**Background**

A household brand that sells online wants a small round robot vacuum cleaner at the cheap end of the market. Buyers have hard floors, little patience for setting up, and often a pet. The product ships as a parcel, and returns cost more than the margin, so it must arrive working and be understood without a manual.

**Goals**

- Pick up dust, crumbs and hair from dry hard floors while running at 0.15 m/s or more.
- Clean a strip at least 190 mm wide, and reach at least 20 mm beyond the body into corners.
- Get away from walls and furniture legs unaided, with no app or setup.
- Run for 1 hour per charge.
- Hold at least 170 ml (50 g) of dust, and keep it in when the robot is picked up and turned over.
- Let the user empty it and clear wound-up hair without tools.

**Constraints**

- Body no more than 250 mm across and 75 mm high, to pass under furniture; soft parts may reach outside it. No more than 550 g empty.
- The brand prints the top: a circle at least 130 mm across must stay free of openings and joints.
- It charges at 5 V from the micro-USB cable that the brand packs with all its products.
- Nothing may overheat when a moving part jams. IEC 60335-2-2 applies, and any lithium battery needs its UN 38.3 report.
- It must work after 760 mm drops in its carton.
- 100,000 a year. Cost matters more than anything except returns.
- The maker is a small-appliance firm with moulding, press and assembly shops. Its suppliers cover machined, formed and cast metal, rubber, foam, textiles, electronics, motors and batteries.

---

## What the floor and the wall ask for

Full of dust, the robot weighs 0.48 + 0.05 = 0.53 kg. With driven wheels 65 mm ahead of the middle and free wheels 65 mm behind it, the driven end carries about half: 0.53 × 9.81 / 2 = 2.6 N. On a dusty floor, at friction 0.5, that gives only 1.3 N of grip. The robot must both drive and escape from walls on it.

An hour at an estimated 3.1 W needs 3.1 Wh. The price leaves no room for sensors or a processor to steer by, so the escape has to be mechanical.

## Choosing how it steers, empties and sweeps

| Question | Options | Decision |
|---|---|---|
| Getting away from walls | Two driven wheels with bumper switches and a controller; or one driven turret that swings when blocked | Turret. The first needs a second motor and gearbox, switches, wiring and firmware |
| Emptying | Hatch in the top; side drawer; box that drops out below | Below. A 126 × 55 mm box under a hatch would break the printed circle. A drawer whose top is 43 mm above the floor would cut into the sloping flank, and the inlet would still have to meet the floor |
| Turning the brushes | A motor each; or gears from the drive motor | Gears. Four idlers replace two motors and their leads |
| Energy | Flat pouch cell; or steel-cased 18650 | 18650. A pouch would need its own hard guard against parcel drops |

The diameter follows from two things that compete for the rim. The brush recesses and the right finger well of the dust box reach 109 and 110 mm from the centre. A 225 mm body just holds them.

## A turret that steers by being blocked

The motor turns a vertical shaft inside a freely swivelling carrier. A 24-tooth crown on the shaft drives a 12-tooth pinion on the axle, and both 22 mm wheels are fast on that axle. While the body can move, the wheels roll. When it cannot, the same shaft swings the turret round until it finds a free heading.

- **Speed.** Motor to shaft is 3 × 3.4² × 3.6 = 124.8 to 1, and to the wheels 62.4 to 1. At 10,400 rpm the wheels turn at 167 rpm: π × 0.022 × 167 / 60 = 0.19 m/s.
- **Torque available.** 0.8 mN m × 124.8 × 0.6 = 60 mN m lasting at the shaft, and 172 at stall.
- **Torque needed.** The tyres slip at 2.6 × 0.5 × 11 = 14 mN m on the axle, which is 29 at the shaft. I allow 8 mN m per brush, or 2 × 8 × 36/20 = 29 at the shaft. Together that is 58 against the lasting 60, too close to count as shown while the brush load is a guess; a floor that grips better takes more, out of the stall reserve. The brush load must be measured before release, and the gearing lowered if it proves higher.
- **Swinging.** Up to 29 mN m is available against an estimated 3 to 6 at the swivel.
- **Holding a heading.** The solid axle resists turning on the floor with an estimated 14 mN m. The drive's 6 and the swivel's 2 try to turn it. No spring or cam is needed, and the body trails behind like a trailer.

The carrier turns on a 6 mm journal, held over 9.4 mm, and a greased 8.4 mm shoulder takes the 2.6 N.

## Two brushes from the same motor

Two 41-tooth idlers lead to each brush gear. The left train starts at the turret gear and the right one at the pinion before it, so the brushes turn opposite ways and both sweep inward, at 10,400 / 69.4 = 150 rpm. Six tufts per hub reach 44 mm from axes 128 mm apart. Hubs push onto hexagons and pull off by hand.

## Air, dust and the box that drops out

Air enters a floor slot 60 mm wide with a soft lip behind it. It rises through a chimney, lifts a silicone flap, passes the filter cloth and a flat duct, and leaves through the fan and ten slots in the right side. The 55 mm impeller sits directly on the second motor. I estimate 1.7 l/s at 230 Pa, which is 0.39 W of air from 0.001 N m × 838 rad/s = 0.84 W at the shaft. Through about 540 mm² of slot that gives 3 m/s.

The tub holds about 224 − 17 (chimney) − 8 (lip strip) ≈ 200 ml. A latch at each end rests its 1.2 mm barbs squarely on a sill, so that a knock does not cam them in. A fingertip in each 17.5 × 25 mm well frees a latch and hooks its ledge, and the two lift the box out. Foam seals squeezed by about a third close the air path.

## Pieces and how they are made

At 100,000 a year nearly everything is moulded, so the mouldings are shaped to leave their moulds without slides, except the one for the air slots.

| Pieces | Material | Process and what it asks |
|---|---|---|
| Top shell | ABS, 1.8 mm | Moulded; one slide forms all ten air slots |
| Base | ABS, 1.6 mm | Moulded; every well and post opens up or down |
| Gearbox halves, fan housing and cover, duct, dust box, filter frame, cap, cell strap, lip strip | ABS | Moulded; mostly 1.2 to 2.2 mm walls |
| Gears, turret carrier | Acetal | Moulded; greased, running without separate bushes |
| Wheels, brush hubs, impeller | PP | Moulded; tuft holes drilled afterwards; the impeller's mould halves shut off at its eye |
| Turret shaft, axle | C10C steel, zinc plated | Cold headed; every pressed piece stops on a head, collar or shoulder |
| Tyres | Natural rubber | Compression moulded |
| Inlet flap; lip | Silicone | Compression moulded; cut from extruded angle |
| Seals, pads; filter | Foam; fabric | Die-cut |
| Board | FR4 | Etched, machine placed |

Bought: two 130 motors, a protected 18650 cell of 1,200 mAh, rocker switch, micro-USB socket, plugs and their sockets, tufts, ISO 2338 pins, and thirty screws of one size, 2.6 × 8.

## Leads and jams

No lead crosses a moving joint. Leads end in plugs at one board beside the cell. A comparator cuts off a stalled motor within 2 s and holds it off, to keep a jammed brush from overheating the motor. There is no slip clutch.

## Putting it together and taking it apart

1. Press the crown on its shaft, and the pinion and wheels with their tyres on the axle.
2. Put carrier and shaft through the gearbox tray. Press on the turret gear while the carrier is open below, so that an anvil can back the shaft.
3. Lay in the axle, clip on the cap, add gears and motor, and screw down the lid.
4. Fit rear wheels, switch and gearbox to the base, then fan, duct, board and cell. Plug in the cell last.
5. Close the shell with six screws from below, then fit dust box and brushes.

The user removes the box, the filter, the brushes and the rear wheels by hand.

## Verdict against the brief

| Target | Result |
|---|---|
| 250 × 75 mm body | Met: 225 × 66.6 mm |
| 550 g | Met on an estimate of 480 g; to be weighed |
| 190 mm strip | Met: 128 + 2 × 44 = 216 mm |
| 20 mm into corners | Met: tips reach 136 mm from the centre, 23 beyond the body |
| 0.15 m/s | Met by calculation: 0.19 m/s |
| 1 hour | Met by calculation: 4.4 Wh / 3.1 W = 1.4 h |
| 170 ml | Met by volume: about 200 ml up to the filter; suction when that full is to be tested |
| Clear 130 mm top | Met: the nearly flat crown is 148 mm across, unbroken |
| 5 V micro-USB; emptying without tools | Met: the socket feeds the charger with 5 V at 0.5 A; a fingertip frees each latch with a calculated 4 N |
| Clearing hair without tools | Brushes and rear wheels come off without tools, but the pull they need is not shown: it must be measured, and their ribs and clips eased if it is too hard; missed at the drive axle, whose cap cannot be unclipped by hand. Before release the cap needs catches that a fingertip can free from below; their hold in carton drops is to be tested |
| Pick-up, escape from walls, dust kept in when turned over | To be tested on real floors |
| Jams, IEC 60335-2-2, carton drops | To be tested |
| UN 38.3 | Report to come with the bought cell |
| Understood without a manual | Not shown: one rocker starts it, but a fan that has jammed restarts only after 10 s switched off. A mark by the rocker must say so; the model has none yet |
| Low cost | Not costed; pieces, moulds and assembly must be priced at 100,000 a year before release |

One weakness I do not accept: nothing detects a stair, so stairs must be blocked off, and a robot that drives over the edge can hit someone below. Before release it needs infrared floor sensors near the rim that cut off the drive motor before the wheels reach an edge; their number and cost have to be worked out, as the turret can also pull the body sideways. The model still lacks these sensors, the cap catches that a fingertip can free and the mark by the rocker.

Only about 115 ml of the dust room lies below the inlet flap. Fuller than that, dirt can rest on the flap. Whether it still opens and shuts at 170 ml stays open; if it does not, the tub must be made wider, and the body with it, as gearbox and fan leave no room.

Trade-offs I accept:
- The collar round the turret stands 3.3 mm above the floor, so door sills stop the robot.
- Along a straight wall the tufts end 4.5 mm short of the body's side.
- With all play against it, the last gear mesh keeps a contact ratio of only about 1.1.
- A jammed brush stops the drive too, until the user switches it off and on.

design.py (build123d, millimetres) builds the pieces and their assembly, and ends with product, the parts list, where each made piece names the folder of its shop programs. Its other words: bodies: what moves as one, the first standing still; joins: how the copies of a body hold; joints: a tree, each at 0 in the pose drawn; after: joints that move first; holds_by: the pair that keeps a setting, or hand, or load; lifted: off the floor for this move; flexible: thin and springy; couples: gears, screws, belts and cables; rolls: how it runs on the floor; cables: drawn only; order: each copy with the way it comes from, and how far; show: about six seconds of the product at work; comes_out: pulls right out; along: threaded on before the wire is fixed; bends: pressed aside as the other moves; limbs: a latch, tab or flap that bends as part of its piece; yearly: how many are made in a year; spec: the ratings, loads, sizes and flows of such a product; drives: what moves each axis; tools: tool points with their payload. Part 1 of 3:

FILE: design.py
"""Round robot vacuum cleaner with a bump-and-go turret, two side brushes and a suction fan.

The front is +y and the air slots are at +x. Heights (_Z, _TOP) are taken from the floor; each fixed
moulding is built about its own upright axis, at the height where it stands.
"""

import math

from build123d import *


# Mouldings
SHELL_WALL = 1.8
WALL = 1.6  # base
THIN = 1.4  # inner mouldings
DRAFT = 1
RIB_DRAFT = 0.6  # ribs, bosses, bores and the deep dust box
PLAY = 0.2  # running fits on the diameter, and slip fits a side
LEAD_IN = 0.3
FOAM_D, FOAM_HOLE, FOAM_T, FOAM_FITTED = 11, 4, 2, 1.4  # EVA pads that take up the scatter of cell and motors

# Tapping screws 2.6 x 8 and their bosses
SCREW_D, SCREW_L, SCREW_HEAD_D, SCREW_HEAD_H = 2.6, 8, 4.9, 2.16
PILOT_D, PILOT_DEPTH, CLEAR_D, BOSS_D, EAR_D = 2.1, 7.2, 2.9, 5.5, 7.5

# Top shell
BODY_R = 112.5
SEAM_Z = 11
SKIRT_SLOPE = 88.5
DOME_ARCS = [(100, 76), (22, 50), (160, 41), (22, 3)]  # skirt, knee, flank, shoulder: radius, and slope at the upper end
VENTS, VENT_PITCH, VENT_W = 10, 5, 1.8
VENT_Z, VENT_TOP = 24.5, 39.5
NOTCH_W, NOTCH_TOP = 58.8, 16.7  # for the dust box's grip
PORT_W, PORT_TOP = 22, 18.3  # for the charging port
SHELL_POST_R, SHELL_POST_ANGLES = 97, (27, 76, 104, 153, 240, 300)
SHELL_POST_Z, SHELL_POST_D, SHELL_POST_CUP = 34, 9, 1.5  # where boss and post meet
COUNTERBORE_D = 6.4

# Base
UNDER_Z = 5  # ground clearance
FLOOR_Z = UNDER_Z + WALL
BASE_R, BASE_EDGE_R = 112.2, 2.5
RIM_R, RIM_W, RIM_H = 111.2, 1, 2  # stands in a rebate of the shell's skirt
TURRET_AT = (0, 65)
WELL_D, COLLAR_Z = 42, 3.3
BRUSH_X, BRUSH_Y = 64, 66  # the hubs
RECESS_D, RECESS_TOP, RECESS_LEAD = 32, 14, 1  # round each brush hub
REAR_X, REAR_Y = 60, -65
REAR_WHEEL_D, REAR_WHEEL_W, REAR_PIN_L = 24, 10, 26
REAR_Z = REAR_WHEEL_D / 2
HUMP_GAP = 1.2
SADDLE_W, SADDLE_X = 6, 8  # each pin bears upward in a saddle on both sides of its wheel
CLIP_X, CLIP_W, CLIP_T, CLIP_BARB, CLIP_MOUTH = 10.5, 3, 1, 0.3, 2.6  # and snaps in from below between two pairs of jaws
SWITCH_AT, SWITCH_RECESS, SWITCH_Z = (-86, -42), (15, 22), 9.5

# Dust box, its bay and the filter
BOX_AT, BOX_L, BOX_W, BOX_R = (23, 7.5), 126, 55, 6
BOX_TOP, BOX_WALL, BOX_GAP, BAY_LEAD = 43, 2.2, 0.3, 1.2  # it holds 200 ml up to the filter
BOX_FLOOR_Z = UNDER_Z + THIN
# A latch hangs from each end of the box on two legs. Its barbs lie on a sill, square to the line to their root, so that no knock
# cams them in. A fingertip frees it with 4 N at 0.9 % strain; the box goes home with about 16 N.
ARM_GAP, ARM_T, ARM_W, ARM_ROOT_Z, ARM_ROOT_GAP, ARM_TOP = 4.2, 1.6, 6, 36, 2, 40
ARM_BARB, ARM_RAMP, ARM_SEAT, CATCH_SWING = 1.2, 17, 12, 6  # depth on the sill; angles of lead-in, underside and release
TAB_W, TAB_TOP, TAB_LEDGE = 12, 14.5, 2  # between the legs, with a ledge to hook
FINGER_L, FINGER_W, FINGER_R = 17.5, 25, 5  # the well in front of each tab
SILL_Z = NOTCH_TOP + WALL
ARM_X = BOX_L / 2 + ARM_GAP + ARM_T  # outer face of each latch, from the box's middle
CHANNEL_X = ARM_X + 2 * BOX_GAP  # the latches run in channels of the bay
SLOT_L, SLOT_W, SLOT_END_W, SLOT_Y, CHIMNEY_TOP, CHIMNEY_WALL = 60, 10, 7, 16, 29, 1.8
FLAP_T, FLAP_LAP, FLAP_HINGE_W, FLAP_SWING = 0.5, 0.5, 16, 60  # keeps the dirt in when the robot is turned over; 20 Pa lift it
FLAP_BAND_H, FLAP_BAND_T, FLAP_STRETCH = 4, 1.4, 0.3
FLAP_PEG_X, FLAP_PEG_Y, FLAP_PEG_D, FLAP_RIB_L = 20, 29, 2.4, 3.5
FLAP_EYE_D, FLAP_EYE_HOLE = 5, 1.9  # two eyes grip the pegs, so the flap stays on as the box is knocked out
LIP_L, LIP_T, LIP_FOOT, LIP_Y, LIP_Z = 68, 1, 4, 12.5, 1
STRIP_L, STRIP_W, STRIP_Y, STRIP_PITCH = 75, 12.6, 5.2, 27
STRIP_Z, STRIP_FOOT_Z = BOX_FLOOR_Z + PILOT_DEPTH, BOX_FLOOR_Z + 0.8 * LIP_T  # it squeezes the lip's foot on the floor, behind the blade
FRAME_T, FRAME_RIM, FRAME_SKIRT, FRAME_BAR, CLOTH_T = 1.2, 5, 3, 2.5, 0.5
FRAME_TAB, FRAME_RIBS, FRAME_RIB_PITCH, FRAME_GRIP = 4.5, 4, 32, 0.2
BAY_SEAL_T, BAY_SEAL_INSET, DUCT_SEAL_T, SEAL_W = 3, 0.5, 2, 4  # soft polyurethane foam, about 4 kPa as fitted
BAY_SQUEEZE, DUCT_SQUEEZE = 0.33, 0.3
ROOF_Z = BOX_TOP + FRAME_T + BAY_SEAL_T * (1 - BAY_SQUEEZE)
DECK_Z = ROOF_Z + WALL
WINDOW_AT, WINDOW, WINDOW_R, DUCT_LAND = (7, 7.5), (76, 40), 4, 3
DUCT_RIBS, DUCT_RIB_PITCH = 3, 11.5

# Grip of the dust box
GRIP_W, GRIP_R, GRIP_TOP = 58, 112.5, 16.4
GRIP_X, TONGUE_X = 93, 80  # back of the grip and root of its floor

# Fan and duct
FAN_AT = (0, -56)
FAN_MOTOR_Z, SOCKET_TOP, ANVIL_D = 35.3, 22, 3.2
SCROLL_R, SCROLL_STEP, SCROLL_Z, SCROLL_TOP = 30.5, 3, 29, 41
OUTLET_ANGLE, OUTLET_L, OUTLET_W = 25, 52, 21
FAN_POSTS = [(-28, 27.5), (28, 27.5), (-29, -34), (29, -35)]
FAN_EAR_T = 1.2
IMPELLER_D, IMPELLER_Z, IMPELLER_H, IMPELLER_T = 55, 30, 10, 1.2
EYE_R, BLADES, BLADE_R, BLADE_SWEEP, BLADE_T = 20.2, 14, 16.5, 28, 1.4
IMPELLER_HUB_Z = FAN_MOTOR_Z + 2.5
INLET_R, GRILLE_ARMS, GRILLE_Z = 17, 5, 45.4
COLLAR_R, COLLAR_FRONT, COLLAR_LAND = 24, 34.3, 2.4  # its front abuts the bay, so the duct's floor is rigid all the way
DUCT_Z, DUCT_TOP = DECK_Z + DUCT_SEAL_T * (1 - DUCT_SQUEEZE), DECK_Z + PILOT_DEPTH + 0.2
ROOF_POSTS, COVER_POSTS = [(-39, 7.5), (53, 7.5)], [(-27, -12), (27, -12)]

# 130 motor, as sold
MOTOR_D, MOTOR_FLATS, MOTOR_L, MOTOR_CAP = 20.1, 15.1, 25, 5
MOTOR_BOSS_D, MOTOR_BOSS_H, MOTOR_SHAFT_L = 6.1, 1.6, 9
MOTOR_REAR_D, MOTOR_REAR_H = 10, 2.3  # rear bearing of the FA-130 outline
MOTOR_TAB_X, MOTOR_TAB_L = 6.6, 3
# Fed through the board at 3.7 V: rpm at work, and lasting and stall torque in N m
MOTOR_DUTY = {"Drive motor": (10400, 0.0008, 0.0023), "Fan motor": (8000, 0.001, 0.0028)}

# Gears
MODULE, PRESSURE_ANGLE, BACKLASH, PINION_SHIFT = 0.6, 20, 0.1, 0.3
PINION_TEETH, CROWN_TEETH, STEP_TEETH, TURRET_TEETH = 10, 30, 34, 36
IDLER_TEETH, BRUSH_TEETH, TURRET_CROWN_TEETH, AXLE_TEETH = 41, 20, 24, 12
FACE_W, LEVEL, CROWN_FACE, HUB_D, HUB_H = 3, 3.8, 1.3, 4.6, 0.3
SHAFT_D = 2
RUNNING_BORE, PIN_BORE, KNURL_BORE = 2.15, 1.97, 1.92
SLEEVE_H, PINION_L, AXLE_PINION_L = 6, 5, 4
GATE_ROOM = 0.4  # more room over a hub's end that carries the mould's gate
STEM_D, HEAD_D, HEAD_H = 3, 4.6, 0.9  # turret shaft and axle: each pressed piece stops on a head, collar or shoulder
STEM_RUNNING_BORE, STEM_KNURL_BORE = 3.15, 2.92

# Gearbox, about the turret's axis
TRAY_Z, SPLIT_Z = 23.5, 32
TRAY_FLOOR_Z = TRAY_Z + THIN
TRAY_CORNERS = [(73, -27.5), (73, 7), (52, 22.5), (-52, 22.5), (-73, 7), (-73, -27.5)]
TRAY_EARS = [(-76.5, -19), (76.5, -19), (-38, 26), (38, 26)]
LID_EARS = [(-75, -6), (-47, -29.5)]  # the second holds the lid down against the motor's pad
LID_SCREWS = [*LID_EARS, (4, 15), (48, 15), (65, -20)]
LID_PEGS = [(-4, 17.5), (36, 17.5)]
GEAR_Z, PIN_Z, SHORT_PIN_L, LONG_PIN_L = 27.4, 24.5, 10, 22
MOTOR_Z, MOTOR_SETBACK = 38.6, 16.3  # its axis; its front from the crown gear's axis
HUMP_TOP = MOTOR_Z + MOTOR_FLATS / 2 + FOAM_FITTED
MOTOR_FOAM_X, MOTOR_ROOM = MOTOR_L / 2, 0.3  # the pad's place behind the motor's front; room for an oversize motor
JOURNAL_D, JOURNAL_Z, BUSH_D = 6, 19.4, 10
TURRET_WEB_Z = GEAR_Z + FACE_W - THIN  # bush and journal reach up into the turret gear
JOURNAL_TOP, BUSH_TOP, TURRET_HUB_TOP = TURRET_WEB_Z - 0.1, TURRET_WEB_Z - PLAY, 33.5
BRUSH_SHAFT_D, BRUSH_BUSH_Z, BRUSH_STUB_D, BRUSH_STUB_H, BRUSH_CORE = 6.6, 17, 4.4, 3.5, 7
SEAT_Z = GEAR_Z - PLAY - 0.1  # the lowest gears' hubs run on this level

# Turret
WHEEL_D, WHEEL_W, WHEEL_RIM_D, TYRE_W, TYRE_EDGE, TYRE_STRETCH = 22, 5, 18, 4, 0.6, 0.6
WHEEL_RIB_W, WHEEL_RIB_H = 1.2, 0.7  # lies in a groove of the tyre, and holds it both ways as the turret scrubs round
AXLE_Z = WHEEL_D / 2
CARRIER_W, CARRIER_Z, CARRIER_ROOF_Z = 22, 6.2, 17.5
WHEEL_X = CARRIER_W / 2 + 0.3
# Both wheels are fast on the axle, so the turret keeps its heading on the floor and the body trails in behind it.
# On a dusty floor (friction 0.5) the tyres hold that heading with 14 mN m, against 6 from the drive and 2 from the swivel.
# At a wall they slip, and the shaft has up to 29 mN m to swing the turret against the swivel's 3 to 6.
THRUST_D = 8.4  # greased shoulder that bears the turret's 2.6 N
CAP_R, HOOK_W, HOOK_BARB, CATCH_Z = 19, 8, 0.6, CARRIER_ROOF_Z + THIN + PLAY
TURRET_SHAFT_Z, TURRET_SHAFT_TOP, LID_BEARING_TOP = 13.8, 38.5, 39  # its upper end runs in the gearbox lid
AXLE_PINION_X = CARRIER_W / 2 - WALL - PLAY - GATE_ROOM - AXLE_PINION_L

# Side brushes
TUFTS, BRUSH_R, TUFT_TIP_W = 6, 44, 11
BRUSH_PHASE = {-1: 107, 1: 23}  # left, right
STRANDS, STRAND_D = 7, 1
TUFT_D, TUFT_Z, TUFT_DROOP, TUFT_KNEE = 2.4, 5.6, 16, 11  # where a tuft leaves its hub, and how far out it bends
BRUSH_HUB_R, BRUSH_HUB_RING, BRUSH_HUB_Z, BRUSH_HUB_TOP = 11, 3.6, 3.4, 9  # no lower than the collars
HEXAGON, HEXAGON_L, HEXAGON_TOP, HUB_GRIP = 5, 7, 13, 0.1

# Cell, 18650 with its protection disc and sleeve; the cradle takes packs up to 19 x 70
CELL_D, CELL_L, CELL_AT, CELL_Z = 18.6, 69, (-64, -11), 29
CRADLE_D, CRADLE_L, CRADLE_PITCH, STRAP_PITCH, STRAP_W = 19.4, 70.4, 44, 26, 17
STRAP_Z = CELL_Z + CELL_D / 2 + FOAM_FITTED

# Board, about the body's axis
BOARD_R, BOARD_X, BOARD_L, BOARD_T, BOARD_Z = 110.2, -81.5, 60, 1.6, 13.6
BOARD_TOP = BOARD_Z + BOARD_T
BOARD_HOLES = [(-99, -22), (-99, 22)]
SOCKET_X, SOCKET_PITCH, SOCKET_OFFSET, SOCKET_H, PLUG_H = -85.5, 2, 0.55, 6, 8  # JST PH
SOCKET_Y = {"fan": -24, "switch": -13, "drive": 12, "cell": 23}
USB_X, USB_W, USB_H, USB_L = -110.9, 7.5, 2.5, 5  # micro-USB B: mouth and shell
LAMP_Y, LEAD_D = 8, 1.2

# Rocker switch, as sold
ROCKER_RIM, ROCKER_CUT, ROCKER_DEPTH = (15, 10.5, 1.5), (13.5, 8.5), 10.5
ROCKER_TILT, ROCKER_TABS, ROCKER_TAB_L = 11, (0, 5), 6


# Places that follow from the sizes


def polar(r, angle, about=(0, 0)):
    return about[0] + r * math.cos(math.radians(angle)), about[1] + r * math.sin(math.radians(angle))


def shifted(points, by):
    return [(x + by[0], y + by[1]) for x, y in points]


def bearing(a, b):
    return math.degrees(math.atan2(b[1] - a[1], b[0] - a[0]))


def meeting(a, from_a, b, from_b, side):
    """The point at given distances from a and b, left (1) or right (-1) of the line from a to b."""
    span = math.dist(a, b)
    return polar(from_a, bearing(a, b) + side * math.degrees(math.acos((from_a**2 + span**2 - from_b**2) / (2 * from_a * span))), a)


def lean(height, draft=RIB_DRAFT):
    return height * math.tan(math.radians(draft))


def pitch_r(teeth):
    """Radius of a gear's reference line; pinions are shifted outward."""
    return MODULE * (teeth / 2 + PINION_SHIFT * (teeth <= AXLE_TEETH))


def tip_r(teeth):
    return pitch_r(teeth) + MODULE * (0.9 if teeth <= AXLE_TEETH else 1)


def apart(teeth, other):
    return pitch_r(teeth) + pitch_r(other)


def meshed(at, teeth, mate_at, mate_teeth, mate_turn):
    """The turn that puts a gear's gap on its mate's tooth."""
    line = bearing(mate_at, at)
    return line + 180 + 180 / teeth + (line - mate_turn) * mate_teeth / teeth


MOUTH = lean(BOX_TOP - BOX_FLOOR_Z) - BOX_WALL  # the dust box's mouth, from its plan
SKIRT = MOUTH - PLAY / 2
CLOTH_EDGE = SKIRT - FRAME_T - PLAY
SHELL_POSTS = [polar(SHELL_POST_R, angle) for angle in SHELL_POST_ANGLES]
BRUSHES = [(-BRUSH_X, BRUSH_Y), (BRUSH_X, BRUSH_Y)]
REAR_WHEELS = [(-REAR_X, REAR_Y), (REAR_X, REAR_Y)]
CLIP_THROAT = SHAFT_D / 2 - CLIP_BARB  # half the gap between the jaws, and the height at which they touch the pin
CLIP_Z = REAR_Z - math.sqrt((SHAFT_D / 2) ** 2 - CLIP_THROAT**2)
STRAP_POSTS = shifted([(-STRAP_PITCH / 2, 0), (STRAP_PITCH / 2, 0)], CELL_AT)
FLAP_PEGS = [(-FLAP_PEG_X, FLAP_PEG_Y), (FLAP_PEG_X, FLAP_PEG_Y)]
STRIP_POSTS = [(k * STRIP_PITCH, STRIP_Y) for k in (-1, 0, 1)]
DUCT_SCREWS = ROOF_POSTS + shifted(COVER_POSTS, FAN_AT)

# Gear axes, about the turret's axis
CENTRE = (0, 0)
BRUSH_GEARS = shifted(BRUSHES, (0, -TURRET_AT[1]))
THIRD_AT = polar(apart(PINION_TEETH, TURRET_TEETH), 305)
SECOND_AT = polar(apart(PINION_TEETH, STEP_TEETH), 191, THIRD_AT)
CROWN_AT = polar(apart(PINION_TEETH, STEP_TEETH), 180, SECOND_AT)
MOTOR_X, MOTOR_Y = CROWN_AT[0] - MOTOR_SETBACK, CROWN_AT[1]
LEFT_INNER = polar(apart(TURRET_TEETH, IDLER_TEETH), 165)
LEFT_OUTER = meeting(LEFT_INNER, apart(IDLER_TEETH, IDLER_TEETH), BRUSH_GEARS[0], apart(IDLER_TEETH, BRUSH_TEETH), -1)
RIGHT_INNER = polar(apart(PINION_TEETH, IDLER_TEETH), 0, THIRD_AT)
RIGHT_OUTER = meeting(RIGHT_INNER, apart(IDLER_TEETH, IDLER_TEETH), BRUSH_GEARS[1], apart(IDLER_TEETH, BRUSH_TEETH), -1)
IDLERS = [LEFT_INNER, LEFT_OUTER, RIGHT_INNER, RIGHT_OUTER]
STAIR = [THIRD_AT, SECOND_AT, CROWN_AT]  # each a level higher than the one before
CROWN_ROOT_Z = MOTOR_Z + tip_r(PINION_TEETH) + 0.12
TURRET_CROWN_ROOT_Z = AXLE_Z + tip_r(AXLE_TEETH) + 0.12
STAIR_TOPS = [*(GEAR_Z + k * LEVEL + FACE_W + SLEEVE_H + GATE_ROOM for k in (1, 2)), CROWN_ROOT_Z + THIN + HUB_H]

CROWN_RATIO = CROWN_TEETH / PINION_TEETH * (STEP_TEETH / PINION_TEETH) ** 2 * TURRET_TEETH / PINION_TEETH  # 124.8
WHEEL_RATIO = CROWN_RATIO * AXLE_TEETH / TURRET_CROWN_TEETH  # 62.4: 167 rpm, 0.19 m/s
BRUSH_RATIO = CROWN_RATIO * BRUSH_TEETH / TURRET_TEETH  # 69.4: 150 rpm


# Features that several pieces share


def discs(points, d):
    with BuildSketch() as plan:
        with Locations(*points):
            Circle(d / 2)
    return plan.sketch


def pads(points, length, width, corner=0):
    with BuildSketch() as plan:
        with Locations(*points):
            RectangleRounded(length, width, corner) if corner else Rectangle(length, width)
    return plan.sketch


def drafted(plan, z0, z1, draft=RIB_DRAFT, mode=Mode.ADD):
    """Extrudes a plan from z0 up or down to z1, narrowing by the draft on its way."""
    faces = [face if face.normal_at().Z > 0 else -face for face in plan.faces()]
    upward = extrude(faces, abs(z1 - z0), taper=draft, mode=Mode.PRIVATE)
    prism = Pos(0, 0, z0) * (upward if z1 > z0 else upward.mirror(Plane.XY))
    return prism if mode == Mode.PRIVATE else add(prism, mode=mode)


def cut(plan, z0, z1, draft=0):
    return drafted(plan, z0, z1, draft, Mode.SUBTRACT)


def bore(points, d, mouth, end, draft=0):
    """Holes with a lead-in at their mouth."""
    cut(discs(points, d), mouth, end, draft)
    cut(discs(points, d + 2 * LEAD_IN), mouth, mouth + math.copysign(LEAD_IN + 0.1, end - mouth), 45)


def pilots(points, mouth, end):
    """Drafted holes for the tapping screws, of the pilot's size halfway down."""
    bore(points, PILOT_D + lean(abs(end - mouth)), mouth, end, RIB_DRAFT)


def boss(points, root, tip, d=BOSS_D):
    """Drafted posts that measure d at their tip."""
    return drafted(discs(points, d + 2 * lean(abs(tip - root))), root, tip)


def turned(*corners, mode=Mode.ADD):
    """Revolves a section of (radius, height) corners about z."""
    with BuildSketch(Plane.XZ) as section:
        Polygon(*corners, align=None)
    return revolve(section.sketch, Axis.Z, mode=mode)


def saddle(y, z, d, reach, x0, x1, mode=Mode.SUBTRACT):
    """A round-ended slot for a shaft that lies along x; it widens toward its mouth, reach above or below the shaft."""
    with BuildSketch(Plane.YZ.offset(x0)) as section:
        with BuildLine():
            mouth = d / 2 + lean(abs(reach), 2)
            ThreePointArc((y - d / 2, z), (y, z - math.copysign(d / 2, reach)), (y + d / 2, z))
            Polyline((y + d / 2, z), (y + mouth, z + reach), (y - mouth, z + reach), (y - d / 2, z))
        make_face()
    return extrude(section.sketch, abs(x1 - x0), dir=(math.copysign(1, x1 - x0), 0, 0), mode=mode)


def flare(plan, z, size, mode=Mode.SUBTRACT):
    """A 45 degree lead-in to a pocket that opens downward at z; plan is the pocket's, grown by size."""
    return drafted(plan, z, z + size + 0.3, 45, mode)


def motor_plan(more, at=CENTRE):
    with BuildSketch() as plan:
        with Locations(at):
            Circle(MOTOR_D / 2 + more)
            Rectangle(2 * MOTOR_D, MOTOR_FLATS + 2 * more, mode=Mode.INTERSECT)
    return plan.sketch


# Top shell


def dome(inset, foot=SEAM_Z):
    """The solid under the dome's outside, or under a surface inset from it."""
    point, slope = (BODY_R, SEAM_Z), SKIRT_SLOPE
    with BuildSketch(Plane.XZ) as section:
        with BuildLine():
            arcs = []
            for radius, end in DOME_ARCS + [(None, 0)]:
                radius = radius or point[0] / math.sin(math.radians(slope))  # the crown closes on the axis
                centre = polar(-radius, 90 - slope, point)
                arcs.append(ThreePointArc(*[polar(radius - inset, 90 - angle, centre) for angle in (slope, (slope + end) / 2, end)]))
                point, slope = polar(radius, 90 - end, centre), end
            rim = arcs[0] @ 0
            Polyline(rim, *([(rim.X, foot)] if inset else []), (0, foot), arcs[-1] @ 1)
        make_face()
    return revolve(section.sketch, Axis.Z, mode=Mode.PRIVATE)


def vent_pins():
    with BuildSketch(Plane.YZ.offset(BODY_R + 1)) as slots:
        with GridLocations(VENT_PITCH, 0, VENTS, 1):
            with Locations((0, VENT_Z)):
                Rectangle(VENT_W, VENT_TOP - VENT_Z - VENT_W / 2, align=(Align.CENTER, Align.MIN))
            with Locations((0, VENT_TOP - VENT_W / 2)):
                Circle(VENT_W / 2)
    return extrude(slots.sketch, -14, mode=Mode.PRIVATE)


def shell_notches():
    return [drafted(pads([(side * BODY_R, 0)], 16, width), SEAM_Z - 1, top, DRAFT, Mode.PRIVATE) for side, width, top in ((1, NOTCH_W + 0.2, NOTCH_TOP), (-1, PORT_W + 0.6, PORT_TOP))]


def make_top_shell():
    with BuildPart() as bosses:
        boss(SHELL_POSTS, SHELL_POST_Z + 20, SHELL_POST_Z)
        with BuildSketch() as gussets:
            for angle in SHELL_POST_ANGLES:
                with Locations(polar(SHELL_POST_R + 6.5, angle)):
                    Rectangle(9, 1.25, rotation=angle)
        drafted(gussets.sketch, SHELL_POST_Z + 15, SHELL_POST_Z + SHELL_POST_CUP + 1)
        bore(SHELL_POSTS, PILOT_D + 0.1, SHELL_POST_Z, SHELL_POST_Z + 20, RIB_DRAFT)  # cored up to the wall, against sink marks
        add(dome(SHELL_WALL / 2, 0), mode=Mode.INTERSECT)
    with BuildPart() as shell:
        add(dome(0))
        add(dome(SHELL_WALL, 0), mode=Mode.SUBTRACT)
        add(bosses.part)
        cut(discs([CENTRE], 2 * (RIM_R + PLAY)), SEAM_Z, SEAM_Z + RIM_H + PLAY, 2 * DRAFT)  # rebate
        add(vent_pins(), mode=Mode.SUBTRACT)
        add(shell_notches(), mode=Mode.SUBTRACT)
    return shell.part


# Base


def box_plan(more, at=BOX_AT):
    return pads([at], BOX_L + 2 * more, BOX_W + 2 * more, max(BOX_R + more, 1))


def channel_plan(more):
    return pads([BOX_AT], 2 * (CHANNEL_X + more), FINGER_W + 2 * more)


def finger_plan(more, side):
    """From the middle of the dust box to the far end of its left (-1) or right (1) finger well."""
    reach = ARM_X + FINGER_L
    return pads([(BOX_AT[0] + side * reach / 2, BOX_AT[1])], reach + 2 * more, FINGER_W + 2 * more, FINGER_R + more)


def tongue_plan(more):
    reach = BODY_R + 10
    return pads([((TONGUE_X + reach) / 2, 0)], reach - TONGUE_X + 2 * more, GRIP_W + 2 * more, 3 + more)


def latch_windows():
    """One over the sill for each barb."""
    ends = [(BOX_AT[0] + side * (CHANNEL_X + 1.2), BOX_AT[1] + leg * (TAB_W + ARM_W - 0.6) / 2) for side in (-1, 1) for leg in (-1, 1)]
    return drafted(pads(ends, 4, ARM_W + 1.6), DECK_Z + 1, SILL_Z, mode=Mode.PRIVATE)


def wheel_hump(more):
    """The room round a rear wheel, about the point under its axle."""
    r, half, axle_z = REAR_WHEEL_D / 2 + HUMP_GAP + more, REAR_WHEEL_W / 2 + 0.8 + more, REAR_Z
    with BuildPart() as hump:
        with BuildSketch(Plane.YZ):
            with BuildLine():
                top = CenterArc((0, axle_z), r, 4, 172)
                foot = (top @ 0).X + lean((top @ 0).Y - UNDER_Z, 4)
                Polyline(top @ 0, (foot, UNDER_Z), (-foot, UNDER_Z), top @ 1)
            make_face()
        extrude(amount=half + 1, both=True)
        drafted(pads([CENTRE], 2 * half, 4 * r), UNDER_Z, axle_z + r + 1, DRAFT, Mode.INTERSECT)
        fillet([edge for edge in hump.edges() if abs(edge.center().X) > 1 and edge.center().Z > UNDER_Z + 1], 0.8 + more)
    return hump.part


def pin_way(more=0):
    """The tapered slot up to the jaws' throat, about the point under a rear wheel's axle."""
    with BuildPart() as way:
        with BuildSketch(Plane.YZ):
            Polygon((-CLIP_MOUTH / 2 - more, UNDER_Z), (CLIP_MOUTH / 2 + more, UNDER_Z), (CLIP_THROAT + more, CLIP_Z), (-CLIP_THROAT - more, CLIP_Z), align=None)
        extrude(amount=REAR_PIN_L, both=True)
        drafted(pads([CENTRE], REAR_PIN_L + 2 * PLAY, SADDLE_W), UNDER_Z, REAR_Z, DRAFT, Mode.INTERSECT)
    return way.part


def pin_clips():
    """Two pairs of jaws that shut under a rear wheel's pin, and a stop at each of its ends."""
    with BuildPart() as clips:
        with BuildSketch(Plane.YZ):
            foot, top = CLIP_MOUTH / 2 + CLIP_T - 0.1, CLIP_THROAT + CLIP_T - 0.05
            Polygon((-foot, UNDER_Z + 1), (foot, UNDER_Z + 1), (top, CLIP_Z + 0.5), (CLIP_THROAT + 0.5, CLIP_Z + 0.5), (CLIP_THROAT, CLIP_Z),
                    (-CLIP_THROAT, CLIP_Z), (-CLIP_THROAT - 0.5, CLIP_Z + 0.5), (-top, CLIP_Z + 0.5), align=None)
        extrude(amount=REAR_PIN_L, both=True)
        drafted(pads([(-CLIP_X, 0), (CLIP_X, 0)], CLIP_W, 2 * SADDLE_W), UNDER_Z, REAR_Z, mode=Mode.INTERSECT)
        drafted(pads([(side * (REAR_PIN_L + THIN + 2 * PLAY) / 2, 0) for side in (-1, 1)], THIN, SADDLE_W), UNDER_Z + 1, REAR_Z + 1)
    return clips.part


def make_base():
    fan_posts, tray_posts = shifted(FAN_POSTS, FAN_AT), shifted(TRAY_EARS, TURRET_AT)
    fan_post_top = SCROLL_TOP - FAN_EAR_T
    with BuildPart() as tongue_roof:
        drafted(tongue_plan(BOX_GAP + WALL), UNDER_Z, NOTCH_TOP + WALL)
        drafted(discs([CENTRE], 2 * RIM_R - 0.6), UNDER_Z + 1, NOTCH_TOP + WALL + 1, 4.5, Mode.INTERSECT)
    with BuildPart() as cradle:  # for the cell
        drafted(pads(shifted([(0, -CRADLE_PITCH / 2), (0, CRADLE_PITCH / 2)], CELL_AT), CRADLE_D + 3, WALL), UNDER_Z + 1, CELL_Z - 2)
        with Locations((*CELL_AT, CELL_Z + (CRADLE_D - CELL_D) / 2)):
            Cylinder(CRADLE_D / 2, CELL_L, rotation=(90, 0, 0), mode=Mode.SUBTRACT)
        drafted(pads([(CELL_AT[0], CELL_AT[1] + side * (CRADLE_L + WALL) / 2) for side in (-1, 1)], 12, WALL), UNDER_Z + 1, CELL_Z - 3)
        drafted(pads([CELL_AT], THIN, CRADLE_L + WALL), UNDER_Z + 1, CELL_Z - CRADLE_D / 2 - 0.5)  # ties the end stops
    with BuildPart() as arch_lead:
        flare(box_plan(BOX_GAP + BAY_LEAD), NOTCH_TOP, BAY_LEAD, Mode.ADD)
        drafted(tongue_plan(0), NOTCH_TOP, SILL_Z, mode=Mode.INTERSECT)
    with BuildPart() as base:
        with BuildSketch(Plane.XZ) as dish:
            with BuildLine():
                Polyline((0, UNDER_Z), (BASE_R - 0.1, UNDER_Z), (BASE_R, SEAM_Z), (RIM_R, SEAM_Z), (RIM_R - 0.05, SEAM_Z + RIM_H - LEAD_IN), (RIM_R - 0.35, SEAM_Z + RIM_H),
                         (RIM_R - RIM_W - 0.05, SEAM_Z + RIM_H), (RIM_R - RIM_W - 0.15, FLOOR_Z), (0, FLOOR_Z), close=True)
            make_face()
            fillet([v for v in dish.vertices() if v.X > 1 and abs(v.Y - UNDER_Z) < 0.01], BASE_EDGE_R)
            fillet([v for v in dish.vertices() if v.X > 1 and abs(v.Y - FLOOR_Z) < 0.01], WALL / 2)
        revolve(axis=Axis.Z)

        # Turret well with its collar, and the brush recesses
        boss([TURRET_AT], UNDER_Z + 1, TRAY_Z, WELL_D + 2 * WALL)
        boss([TURRET_AT], UNDER_Z + 1, COLLAR_Z, WELL_D + 2 * WALL + 0.3)
        bore([TURRET_AT], WELL_D + 2 * lean(TRAY_Z - COLLAR_Z), COLLAR_Z, TRAY_Z, RIB_DRAFT)
        boss(BRUSHES, UNDER_Z + 1, RECESS_TOP + WALL, RECESS_D + 2 * THIN)
        cut(discs(BRUSHES, RECESS_D), UNDER_Z, RECESS_TOP, DRAFT)
        flare(discs(BRUSHES, RECESS_D + 2 * RECESS_LEAD), UNDER_Z, RECESS_LEAD)
        cut(discs(BRUSHES, BRUSH_SHAFT_D + 0.8), RECESS_TOP, RECESS_TOP + WALL)

        # Bay of the dust box, open downward, with a channel for each latch, a low arch for the grip and a finger well under the cell
        drafted(box_plan(BOX_GAP + WALL), UNDER_Z, DECK_Z)
        drafted(channel_plan(WALL), UNDER_Z, DECK_Z)
        drafted(finger_plan(WALL, -1), UNDER_Z, SILL_Z)
        add([tongue_roof.part, cradle.part])
        cut(box_plan(BOX_GAP), UNDER_Z, ROOF_Z, RIB_DRAFT)
        cut(channel_plan(0), UNDER_Z, ROOF_Z, RIB_DRAFT)
        cut(finger_plan(0, -1), UNDER_Z, NOTCH_TOP, RIB_DRAFT)
        cut(tongue_plan(BOX_GAP), UNDER_Z, NOTCH_TOP, RIB_DRAFT)
        flare(box_plan(BOX_GAP + BAY_LEAD), UNDER_Z, BAY_LEAD)
        flare(finger_plan(BAY_LEAD, -1), UNDER_Z, BAY_LEAD)
        add(arch_lead.part, mode=Mode.SUBTRACT)
        cut(pads([WINDOW_AT], *WINDOW, WINDOW_R), ROOF_Z, DECK_Z)
        add(latch_windows(), mode=Mode.SUBTRACT)

        # Humps, saddles and clips of the rear wheels
        drafted(pads(REAR_WHEELS, 2 * SADDLE_X, SADDLE_W, 1), UNDER_Z + 1, REAR_Z + 3)
        with Locations(*REAR_WHEELS):
            add([wheel_hump(WALL), pin_clips()])
            add([wheel_hump(0), pin_way()], mode=Mode.SUBTRACT)
        for x, y in REAR_WHEELS:
            saddle(y, REAR_Z, SHAFT_D + 0.05, UNDER_Z - REAR_Z, x - SADDLE_X, x + SADDLE_X)

        # Recess and cut-out of the rocker switch
        drafted(pads([SWITCH_AT], *[size + 2 * WALL for size in SWITCH_RECESS], 2 + WALL), UNDER_Z + 1, SWITCH_Z + THIN, DRAFT)
        cut(pads([SWITCH_AT], *SWITCH_RECESS, 2), UNDER_Z, SWITCH_Z, DRAFT)
        cut(pads([SWITCH_AT], ROCKER_CUT[1], ROCKER_CUT[0] + 0.1), SWITCH_Z, SWITCH_Z + THIN)

        # Socket of the fan motor, with slots for its leads and a hole that lets an anvil back its shaft
        drafted(motor_plan(WALL + 0.3, FAN_AT), UNDER_Z + 1, SOCKET_TOP)
        cut(motor_plan(0.2, FAN_AT), SOCKET_TOP, FLOOR_Z, RIB_DRAFT)
        cut(pads([FAN_AT], 2 * MOTOR_D, 7), SOCKET_TOP, FLOOR_Z, RIB_DRAFT)
        cut(discs([FAN_AT], ANVIL_D), UNDER_Z, FLOOR_Z)

        # Port panel, with windows for the micro-USB plug and the charging lamp
        with BuildSketch(mode=Mode.PRIVATE) as panel:
            Circle(BASE_R - 0.05)
            Circle(BOARD_R + PLAY, mode=Mode.SUBTRACT)
            Rectangle(2 * BODY_R, PORT_W, align=(Align.MAX, Align.CENTER), mode=Mode.INTERSECT)
        drafted(panel.sketch, SEAM_Z, PORT_TOP - PLAY)
        boss([(USB_X + 2 * USB_L, 0)], UNDER_Z + 1, BOARD_Z, 2.6)  # props the board behind the socket
        cut(pads([(-BODY_R, 0)], 8, USB_W + 0.8), PORT_TOP, BOARD_TOP - 0.2, DRAFT)
        cut(pads([(-BODY_R, LAMP_Y)], 8, 2.4), PORT_TOP, BOARD_TOP - 0.2, DRAFT)

        # Counterbored posts that carry the shell
        boss(SHELL_POSTS, UNDER_Z + 1, SHELL_POST_Z + SHELL_POST_CUP, SHELL_POST_D)
        cut(discs(SHELL_POSTS, COUNTERBORE_D), UNDER_Z, SHELL_POST_Z - WALL, RIB_DRAFT)
        bore(SHELL_POSTS, BOSS_D + 2 * PLAY, SHELL_POST_Z + SHELL_POST_CUP, SHELL_POST_Z)
        cut(discs(SHELL_POSTS, CLEAR_D), SHELL_POST_Z - WALL, SHELL_POST_Z)

        # Posts for gearbox, fan, cell strap, board and duct; the tall ones are cored from below
        for points, top in ((tray_posts, TRAY_Z), (fan_posts, fan_post_top), (STRAP_POSTS, STRAP_Z)):
            boss(points, UNDER_Z + 1, top)
            pilots(points, top, top - PILOT_DEPTH)
            cut(discs(points, 3.2), UNDER_Z, top - PILOT_DEPTH - THIN, RIB_DRAFT)
        for points, root, top in ((BOARD_HOLES, UNDER_Z + 1, BOARD_Z), (ROOF_POSTS, DECK_Z, DUCT_TOP)):
            boss(points, root, top)
            pilots(points, top, top - PILOT_DEPTH)
    return base.part


def spoked_wheel(d, width, hole, crown=0.0):
    """Hub, web and rim about z, from z = 0."""
    r, mid, slope = d / 2, width / 2, lean(width / 2, 2)
    with BuildSketch(Plane.XZ) as section:
        with BuildLine():
            Polyline((r - crown, width), (r - WALL + slope, width), (r - WALL, mid + THIN / 2), (2.5 + slope, mid + THIN / 2), (2.5, width), (hole / 2 + LEAD_IN, width), (hole / 2, width - LEAD_IN),
                     (hole / 2, LEAD_IN), (hole / 2 + LEAD_IN, 0), (2.5, 0), (2.5 + slope, mid - THIN / 2), (r - WALL, mid - THIN / 2), (r - WALL + slope, 0), (r - crown, 0))
            ThreePointArc((r - crown, 0), (r, mid), (r - crown, width)) if crown else Line((r, 0), (r, width))
        make_face()
    return section.sketch


def make_rear_wheel():
    with BuildPart() as wheel:
        revolve(spoked_wheel(REAR_WHEEL_D, REAR_WHEEL_W, SHAFT_D + PLAY, 0.5), Axis.Z)
    return wheel.part


def stepped_end(shoulder, end):
    """The corners from the stem's shoulder to the tip of a 2 mm end."""
    r, way = SHAFT_D / 2, math.copysign(1, end - shoulder)
    return [(STEM_D / 2, shoulder), (r, shoulder), (r, end - way * LEAD_IN), (r - LEAD_IN, end), (0, end)]


def head_under(z):
    """The outer corners of a head or collar whose bearing face is at z."""
    return [(HEAD_D / 2 - 0.2, z - HEAD_H), (HEAD_D / 2, z - HEAD_H + 0.2), (HEAD_D / 2, z), (STEM_D / 2, z)]


AXLE_SECTION = [*stepped_end(-WHEEL_X, -WHEEL_X - WHEEL_W)[::-1], (STEM_D / 2, AXLE_PINION_X - HEAD_H), *head_under(AXLE_PINION_X), *stepped_end(WHEEL_X, WHEEL_X + WHEEL_W)]
TURRET_SHAFT_SECTION = [(0, -HEAD_H), *head_under(0), *stepped_end(TURRET_WEB_Z - TURRET_SHAFT_Z, TURRET_SHAFT_TOP - TURRET_SHAFT_Z)]


def make_drive_axle():
    with BuildPart() as axle:
        turned(*AXLE_SECTION)
    return axle.part


def make_turret_shaft():
    with BuildPart() as shaft:
        turned(*TURRET_SHAFT_SECTION)
    return shaft.part


# Gears


def half_tooth(teeth, r):
    """Half the angle of an involute tooth at radius r, in radians."""
    pressure = math.radians(PRESSURE_ANGLE)
    nominal = MODULE * teeth / 2
    local = math.acos(min(nominal * math.cos(pressure) / r, 1))
    thickness = math.pi * MODULE / 2 + 2 * (pitch_r(teeth) - nominal) * math.tan(pressure) - BACKLASH / 2
    return thickness / (2 * nominal) + math.tan(pressure) - pressure - math.tan(local) + local


def gear_plan(teeth):
    """Spur teeth, the first one on +x."""
    root, tip = pitch_r(teeth) - 1.25 * MODULE, tip_r(teeth)
    start = max(root, MODULE * teeth / 2 * math.cos(math.radians(PRESSURE_ANGLE)))
    on_flank = lambda k, side, r: polar(r, 360 * k / teeth + side * math.degrees(half_tooth(teeth, r)))
    edges = []
    for k in range(teeth):
        for side in (-1, 1):
            edges.append(Edge.make_three_point_arc(*[on_flank(k, side, r) for r in (start, (start + tip) / 2, tip)]))
            if start > root:
                edges.append(Edge.make_line(on_flank(k, side, root), on_flank(k, side, start)))
        edges.append(Edge.make_line(on_flank(k, -1, tip), on_flank(k, 1, tip)))
        edges.append(Edge.make_line(on_flank(k, 1, root), on_flank(k + 1, -1, root)))
    return Face(Wire(edges))


def crown(teeth, pinion):
    """A disc on z = 0 with face teeth under it; their flanks open outward, as the pinion generates them."""
    inner, root = MODULE * teeth / 2, tip_r(pinion) + 0.12
    sections = []
    for r in (inner, inner + CROWN_FACE):
        rolling = r * pinion / teeth
        slope = math.tan(math.acos(MODULE * pinion / 2 * math.cos(math.radians(PRESSURE_ANGLE)) / rolling))
        half = rolling * (math.pi / pinion - half_tooth(pinion, rolling)) - BACKLASH / 2
        tip = pitch_r(pinion) - 0.9 * MODULE
        corners = [(r, side * (half + (level - rolling) * slope), level - root) for side, level in ((-1, root), (1, root), (1, tip), (-1, tip))]
        sections.append(Wire.make_polygon(corners))
    tooth = Solid.make_loft(sections, ruled=True)
    drafted(discs([CENTRE], 2 * (inner + CROWN_FACE + 0.2)), 0, THIN, 0)
    with PolarLocations(0, teeth):
        add(tooth)


def shaft_bore(d, z0, z1):
    turned((0, z0), (d / 2 + LEAD_IN, z0), (d / 2, z0 + LEAD_IN), (d / 2, z1 - LEAD_IN), (d / 2 + LEAD_IN, z1), (0, z1), mode=Mode.SUBTRACT)


def make_motor_pinion():
    with BuildPart() as pinion:
        drafted(gear_plan(PINION_TEETH), 0, PINION_L, 0)
        shaft_bore(KNURL_BORE, 0, PINION_L)
    return pinion.part


def make_axle_pinion():
    with BuildPart() as pinion:
        drafted(gear_plan(AXLE_TEETH), 0, AXLE_PINION_L, 0)
        shaft_bore(STEM_KNURL_BORE, 0, AXLE_PINION_L)
    return pinion.part


def make_crown_gear():
    foot = GEAR_Z + 2 * LEVEL - PLAY - CROWN_ROOT_Z
    with BuildPart() as gear:
        crown(CROWN_TEETH, PINION_TEETH)
        drafted(gear_plan(PINION_TEETH), 0, foot, 0)
        drafted(discs([CENTRE], HUB_D + 1), THIN, THIN + HUB_H, 0)
        shaft_bore(RUNNING_BORE, foot, THIN + HUB_H)
    return gear.part


def make_stepped_gear():
    with BuildPart() as gear:
        drafted(gear_plan(STEP_TEETH), 0, FACE_W, 0)
        drafted(gear_plan(PINION_TEETH), 0, -LEVEL - PLAY, 0)
        turned((4, FACE_W), (4.3, THIN), (pitch_r(STEP_TEETH) - 2.6, THIN), (pitch_r(STEP_TEETH) - 2.3, FACE_W), mode=Mode.SUBTRACT)
        boss([CENTRE], FACE_W, FACE_W + SLEEVE_H, HUB_D)
        shaft_bore(RUNNING_BORE, -LEVEL - PLAY, FACE_W + SLEEVE_H)
    return gear.part


def make_idler():
    rim = pitch_r(IDLER_TEETH) - 2.4
    with BuildPart() as gear:
        drafted(gear_plan(IDLER_TEETH), 0, FACE_W, 0)
        for face, web in ((0, (FACE_W - THIN) / 2), (FACE_W, (FACE_W + THIN) / 2)):
            cut(discs([CENTRE], 2 * rim), face, web, 10)
        drafted(discs([CENTRE], HUB_D + 1), -PLAY, FACE_W + HUB_H, 0)
        shaft_bore(RUNNING_BORE, -PLAY, FACE_W + HUB_H)
    return gear.part


def make_turret_gear():
    web, top, rim = TURRET_WEB_Z - GEAR_Z, TURRET_HUB_TOP - GEAR_Z, pitch_r(TURRET_TEETH) - 2.3
    with BuildPart() as gear:
        drafted(gear_plan(TURRET_TEETH), 0, FACE_W, 0)
        cut(discs([CENTRE], 2 * rim), 0, web, 10)  # over the tray's bush
        boss([CENTRE], FACE_W, top, HUB_D + 0.6)
        shaft_bore(KNURL_BORE, web, top)
    return gear.part


def make_turret_crown():
    foot, top = TURRET_SHAFT_Z - TURRET_CROWN_ROOT_Z, CARRIER_ROOF_Z - 0.1 - TURRET_CROWN_ROOT_Z
    with BuildPart() as gear:
        crown(TURRET_CROWN_TEETH, AXLE_TEETH)
        drafted(discs([CENTRE], STEM_D + 2 * WALL), foot, top, 0)
        shaft_bore(STEM_KNURL_BORE, foot, top)
    return gear.part


def hexagon_plan(across):
    with BuildSketch() as plan:
        RegularPolygon(across / 2, 6, major_radius=False)
    return plan.sketch


def make_brush_gear():
    neck, stub = HEXAGON_TOP - GEAR_Z, FACE_W + BRUSH_STUB_H
    with BuildPart() as gear:
        drafted(gear_plan(BRUSH_TEETH), 0, FACE_W, 0)
        drafted(discs([CENTRE], BRUSH_SHAFT_D + 2), 0, -PLAY, 0)
        drafted(discs([CENTRE], BRUSH_SHAFT_D), 0, neck)
        drafted(hexagon_plan(HEXAGON), neck, neck - HEXAGON_L + PLAY)
        boss([CENTRE], FACE_W, stub, BRUSH_STUB_D)
        cut(discs([CENTRE], 2.4), stub, -BRUSH_CORE, RIB_DRAFT)  # cored from both ends
        cut(discs([CENTRE], 2.6), neck - HEXAGON_L + PLAY, -BRUSH_CORE - THIN, RIB_DRAFT)
    return gear.part


# Gearbox


def tray_plan(more=0, ears=()):
    with BuildSketch() as plan:
        Polygon(*TRAY_CORNERS, align=None)
        fillet(plan.vertices(), 5)
        if more:
            offset(amount=more)
        if ears:
            with Locations(*ears):
                Circle(EAR_D / 2 + 0.5)
    return plan.sketch


def make_gearbox_tray():
    with BuildPart() as tray:
        drafted(tray_plan(0, TRAY_EARS + LID_EARS), TRAY_Z, TRAY_FLOOR_Z, 0)
        drafted(tray_plan(), TRAY_FLOOR_Z, SPLIT_Z)
        cut(tray_plan(-THIN), SPLIT_Z, TRAY_FLOOR_Z, RIB_DRAFT)
        cut(discs(TRAY_EARS, CLEAR_D), TRAY_Z, TRAY_FLOOR_Z)
        drafted(discs([CENTRE], WELL_D - 2 * PLAY), TRAY_Z, TRAY_Z - 1.5, 10)  # spigot in the well
        cut(discs([CENTRE], WELL_D - 3.4), TRAY_Z - 1.5, TRAY_Z, DRAFT)

        # Bushes of turret and brush shafts
        boss([CENTRE], TRAY_Z, JOURNAL_Z, BUSH_D)
        boss([CENTRE], TRAY_FLOOR_Z, BUSH_TOP, BUSH_D - 0.6)
        boss(BRUSH_GEARS, TRAY_FLOOR_Z, SEAT_Z, BUSH_D)
        boss(BRUSH_GEARS, TRAY_Z, BRUSH_BUSH_Z, BUSH_D - 0.6)
        bore([CENTRE], JOURNAL_D + PLAY, JOURNAL_Z, BUSH_TOP, RIB_DRAFT)
        bore(BRUSH_GEARS, BRUSH_SHAFT_D + PLAY, SEAT_Z, BRUSH_BUSH_Z, RIB_DRAFT)

        # Seats of the gear pins, which the lid shuts in
        for points, top in ((IDLERS + STAIR[:1], SEAT_Z), (STAIR[1:2], SEAT_Z + LEVEL), (STAIR[2:], SEAT_Z + 2 * LEVEL)):
            boss(points, TRAY_FLOOR_Z, top, HUB_D + 0.2)
            bore(points, PIN_BORE, top, PIN_Z)
        bore([CROWN_AT], RUNNING_BORE, SEAT_Z + 2 * LEVEL, SEAT_Z + LEVEL / 2, RIB_DRAFT)  # the deepest grips only at its foot

        # The motor lies with both its bearings in saddles; the rear one stays under its terminals
        for x, d, width, top in ((MOTOR_X + WALL / 2, MOTOR_BOSS_D, 11, MOTOR_Z + 2), (MOTOR_X - MOTOR_L - MOTOR_ROOM - WALL / 2, MOTOR_REAR_D, 14, MOTOR_Z - 1.5)):
            drafted(pads([(x, MOTOR_Y)], WALL, width), TRAY_FLOOR_Z, top)
            saddle(MOTOR_Y, MOTOR_Z, d + 0.05, 3, x - WALL, x + WALL)

        boss(LID_SCREWS, TRAY_FLOOR_Z, SPLIT_Z)
        pilots(LID_SCREWS, SPLIT_Z, SPLIT_Z - PILOT_DEPTH)
        boss(LID_PEGS, TRAY_FLOOR_Z, SPLIT_Z, 3.2)
        drafted(discs(LID_PEGS, 2), SPLIT_Z, SPLIT_Z + 2, 3)
    return tray.part


def hump_plans(more):
    """The rooms over the stepped gears, the motor and the turret shaft."""
    r = tip_r(STEP_TEETH) + 0.9
    middle = ((CROWN_AT[0] + THIRD_AT[0]) / 2, (SECOND_AT[1] + THIRD_AT[1]) / 2)
    gears = pads([middle], THIRD_AT[0] - CROWN_AT[0] + 2 * (r + more), THIRD_AT[1] - SECOND_AT[1] + 2 * (r + more), r + more)
    motor = pads([(MOTOR_X - 10, MOTOR_Y)], 45 + 2 * more, MOTOR_D + 0.6 + 2 * more, 2 + more)
    return gears, motor, discs([CENTRE], HUB_D + 5 + 2 * more)


def make_gearbox_lid():
    top, hanging = SPLIT_Z + THIN, GEAR_Z + FACE_W + HUB_H + PLAY
    with BuildPart() as lid:
        drafted(tray_plan(0, LID_EARS), SPLIT_Z, top, 0)
        for plan in hump_plans(THIN):
            drafted(plan, SPLIT_Z + 0.5, HUMP_TOP + THIN, DRAFT)
        boss(IDLERS, top, top + 2.6, HUB_D + 0.4)
        boss(BRUSH_GEARS, top, top + 2.6, BRUSH_STUB_D + 3)
        boss(IDLERS, SPLIT_Z, hanging, HUB_D + 0.4)
        boss(BRUSH_GEARS, SPLIT_Z, hanging - HUB_H, BRUSH_STUB_D + 3)
        for plan in hump_plans(0):
            cut(plan, SPLIT_Z, HUMP_TOP, DRAFT)
        bore(IDLERS, RUNNING_BORE, hanging, PIN_Z + SHORT_PIN_L + PLAY)
        bore(BRUSH_GEARS, BRUSH_STUB_D + PLAY + 0.1, hanging - HUB_H, top + 1.3, RIB_DRAFT)
        for at, gear_top, end in zip([*STAIR, CENTRE], [*STAIR_TOPS, TURRET_HUB_TOP + PLAY + GATE_ROOM], [PIN_Z + LONG_PIN_L + PLAY] * 3 + [LID_BEARING_TOP]):
            boss([at], HUMP_TOP, gear_top + PLAY, HUB_D + 0.4)
            bore([at], RUNNING_BORE, gear_top + PLAY, end)
        cut(discs([CENTRE], 2.6), HUMP_TOP + THIN, LID_BEARING_TOP + THIN, RIB_DRAFT)  # cores the turret shaft's bearing from above
        ribs = [(MOTOR_X - MOTOR_FOAM_X + side * (FOAM_D / 2 + THIN), MOTOR_Y) for side in (-1, 1)]  # frame the pad that holds the motor down
        drafted(pads(ribs, THIN, 12), HUMP_TOP, MOTOR_Z + MOTOR_FLATS / 2 + MOTOR_ROOM, 0)
        cut(pads([(MOTOR_X - MOTOR_L - 4.2, MOTOR_Y)], 5, 17, 1), HUMP_TOP, HUMP_TOP + THIN)  # for its leads and their plug
        cut(discs(LID_SCREWS, CLEAR_D), SPLIT_Z, top)
        bore(LID_PEGS, RUNNING_BORE, SPLIT_Z, top)
    return lid.part

# Turret


def make_turret_carrier():
    top = CARRIER_ROOF_Z + THIN
    with BuildPart() as carrier:
        drafted(pads([CENTRE], CARRIER_W, CARRIER_W, 4), CARRIER_Z, top)
        cut(pads([CENTRE], CARRIER_W - 2 * WALL, CARRIER_W - 2 * WALL, 4 - WALL), CARRIER_Z, CARRIER_ROOF_Z, RIB_DRAFT)
        drafted(discs([CENTRE], THRUST_D), top, JOURNAL_Z - 0.05, 0)
        r = JOURNAL_D / 2 - lean(JOURNAL_TOP - top)
        turned((0, top), (JOURNAL_D / 2, top), (r, JOURNAL_TOP - LEAD_IN), (r - LEAD_IN, JOURNAL_TOP), (0, JOURNAL_TOP))
        bore([CENTRE], STEM_RUNNING_BORE, CARRIER_ROOF_Z, top + THIN)  # the shaft's lower bearing
        cut(discs([CENTRE], STEM_RUNNING_BORE + 2 * lean(JOURNAL_TOP - top - THIN)), JOURNAL_TOP, top + THIN, RIB_DRAFT)
        saddle(0, AXLE_Z, STEM_RUNNING_BORE, CARRIER_Z - AXLE_Z, -CARRIER_W, CARRIER_W)
    return carrier.part


def hook_windows():
    return pads([(0, side * (CARRIER_W / 2 - 0.6)) for side in (-1, 1)], HOOK_W, 1.8)


def make_turret_cap():
    face = CARRIER_W / 2 + 0.3
    tip = CARRIER_W / 2 - lean(CATCH_Z - CARRIER_Z) - HOOK_BARB
    with BuildPart() as hooks:
        with BuildSketch(Plane.YZ):
            Polygon((face, CARRIER_Z), (face + 1.5, CARRIER_Z), (face + 0.9, CATCH_Z + 2.6), (face - 0.1, CATCH_Z + 2.6), (tip, CATCH_Z + 0.5), (tip, CATCH_Z), (face - 0.2, CATCH_Z), align=None)
            mirror(about=Plane.YZ)
        extrude(amount=HOOK_W, both=True)
        drafted(pads([CENTRE], HOOK_W, 2 * CAP_R), CARRIER_Z, CATCH_Z + 3, mode=Mode.INTERSECT)
    with BuildPart() as cap:
        with BuildSketch() as plan:
            Circle(CAP_R)
            Rectangle(CARRIER_W, 2 * CAP_R, mode=Mode.INTERSECT)
        drafted(plan.sketch, UNDER_Z, CARRIER_Z + 2, 0)
        cut(discs([CENTRE], 2 * (CAP_R - THIN)), CARRIER_Z, CARRIER_Z + 2)  # leaves a rim at each end
        cut(hook_windows(), UNDER_Z, CARRIER_Z)
        add(hooks.part)
        tongues = [(side * (CARRIER_W - WALL) / 2, 0) for side in (-1, 1)]  # close the axle's slots
        drafted(pads(tongues, THIN, STEM_D + 0.2), CARRIER_Z, AXLE_Z - STEM_RUNNING_BORE / 2, 2)
    return cap.part


def make_fixed_wheel():
    with BuildPart() as wheel:
        revolve(spoked_wheel(WHEEL_RIM_D - 0.4, WHEEL_W, KNURL_BORE), Axis.Z)
        r, near, far = WHEEL_RIM_D / 2, (WHEEL_W - WHEEL_RIB_W) / 2, (WHEEL_W + WHEEL_RIB_W) / 2
        edge, crest = r - lean(near, DRAFT), r + WHEEL_RIB_H
        turned((r - 0.5, 0), (edge, 0), (r, near), (crest, near), (crest, far), (r, far), (edge, WHEEL_W), (r - 0.5, WHEEL_W))  # the tyre's seat and rib
    return wheel.part


def make_tyre():
    with BuildPart() as tyre:
        drafted(discs([CENTRE], WHEEL_D), 0, TYRE_W, 0)
        fillet(tyre.edges().filter_by(GeomType.CIRCLE), TYRE_EDGE)
        cut(discs([CENTRE], WHEEL_RIM_D - TYRE_STRETCH), 0, TYRE_W)
        cut(discs([CENTRE], WHEEL_RIM_D + 2 * WHEEL_RIB_H - TYRE_STRETCH), (TYRE_W - WHEEL_RIB_W) / 2, (TYRE_W + WHEEL_RIB_W) / 2)  # groove for the rib
    return tyre.part


# Side brushes


def tuft_seat(k):
    """Where tuft k leaves its hub, with +x along the bristles."""
    return Rot(0, 0, 360 * k / TUFTS) * Pos(BRUSH_HUB_R, 0, TUFT_Z) * Rot(0, TUFT_DROOP, 0)


def brush_hub_blank():
    with BuildPart() as hub:
        drafted(discs([CENTRE], 2 * BRUSH_HUB_R + 0.1), BRUSH_HUB_TOP, BRUSH_HUB_Z, DRAFT)
        fillet(hub.edges().group_by(Axis.Z)[0], 0.8)
        cut(discs([CENTRE], 2 * (BRUSH_HUB_R - BRUSH_HUB_RING)), BRUSH_HUB_TOP, BRUSH_HUB_Z + THIN, DRAFT)
        boss([CENTRE], BRUSH_HUB_Z + THIN, HEXAGON_TOP, 8.4)
        cut(hexagon_plan(HEXAGON + PLAY), HEXAGON_TOP, HEXAGON_TOP - HEXAGON_L, RIB_DRAFT)
        boss([polar(HEXAGON / 2 - HUB_GRIP + 0.5, 30 + 60 * k) for k in range(6)], HEXAGON_TOP - HEXAGON_L, HEXAGON_TOP, 1)  # crush ribs, one on each flat
        cut(discs([CENTRE], HEXAGON + 1.4), HEXAGON_TOP, HEXAGON_TOP - 1, 45)
        cut(discs([CENTRE], 15), BRUSH_HUB_Z, BRUSH_HUB_Z + 0.3, 45)
    return hub.part


def make_brush_hub():
    with BuildPart() as hub:
        add(brush_hub_blank())
        with Locations(*[tuft_seat(k) * Pos(-BRUSH_HUB_RING / 2, 0, 0) for k in range(TUFTS)]):
            Cylinder(TUFT_D / 2, BRUSH_HUB_RING + 1.4, rotation=(0, 90, 0), mode=Mode.SUBTRACT)
    return hub.part


def make_tuft():
    """A bundle of nylon bristles along +x that fans out in two rows."""
    length, pitch = BRUSH_R - BRUSH_HUB_R, (TUFT_TIP_W - STRAND_D) / (STRANDS - 1)
    lift = lean(length, TUFT_DROOP) - (TUFT_Z - STRAND_D) / math.cos(math.radians(TUFT_DROOP))
    with BuildPart() as tuft:
        with Locations((1 - BRUSH_HUB_RING / 2, 0, 0)):
            Cylinder(TUFT_D / 2 + 0.045, BRUSH_HUB_RING + 2, rotation=(0, 90, 0))
        for count, z in ((STRANDS, 0.5), (STRANDS - 1, -0.5)):
            for k in range(count):
                across = (k - (count - 1) / 2) * pitch
                stations = [(1, across * 0.11, z * 0.8), (TUFT_KNEE, across * (0.11 + 0.89 * (TUFT_KNEE - 1) / (length - 1)), z * 0.9), (length, across, z + lift)]
                with BuildSketch(*[Plane(at, x_dir=(0, 0, 1), z_dir=(1, 0, 0)) for at in stations]):
                    RegularPolygon(STRAND_D / 2, 6)
                loft(ruled=True)
    return tuft.part


# Fan


def scroll_plan(more, longer=0):
    """A four-centre spiral that grows anticlockwise from its tongue to the outlet."""
    h = SCROLL_STEP / 2
    centres = [(-h, h), (-h, -h), (h, -h), (h, h)]
    ends = [-40, 90, 180, 270, 270 + OUTLET_ANGLE]
    with BuildSketch() as plan:
        with BuildLine():
            arcs = [CenterArc(at, SCROLL_R + k * SCROLL_STEP + more, ends[k], ends[k + 1] - ends[k]) for k, at in enumerate(centres)]
            Line(arcs[-1] @ 1, arcs[0] @ 0)
        make_face()
        with Locations(Location(arcs[-1] @ 1, OUTLET_ANGLE)):
            Rectangle(OUTLET_L + longer, OUTLET_W + 2 * more, align=(Align.MIN, Align.MIN))
        fillet(plan.vertices().sort_by_distance((SCROLL_R, -6, 0))[0], 2.4 - more)  # the tongue
    return plan.sketch


def fan_ears():
    with BuildSketch() as plan:
        for at in FAN_POSTS:
            with Locations(Location(at, bearing(at, CENTRE))):
                with Locations((5, 0)):
                    SlotCenterToCenter(10, EAR_D)
    return plan.sketch
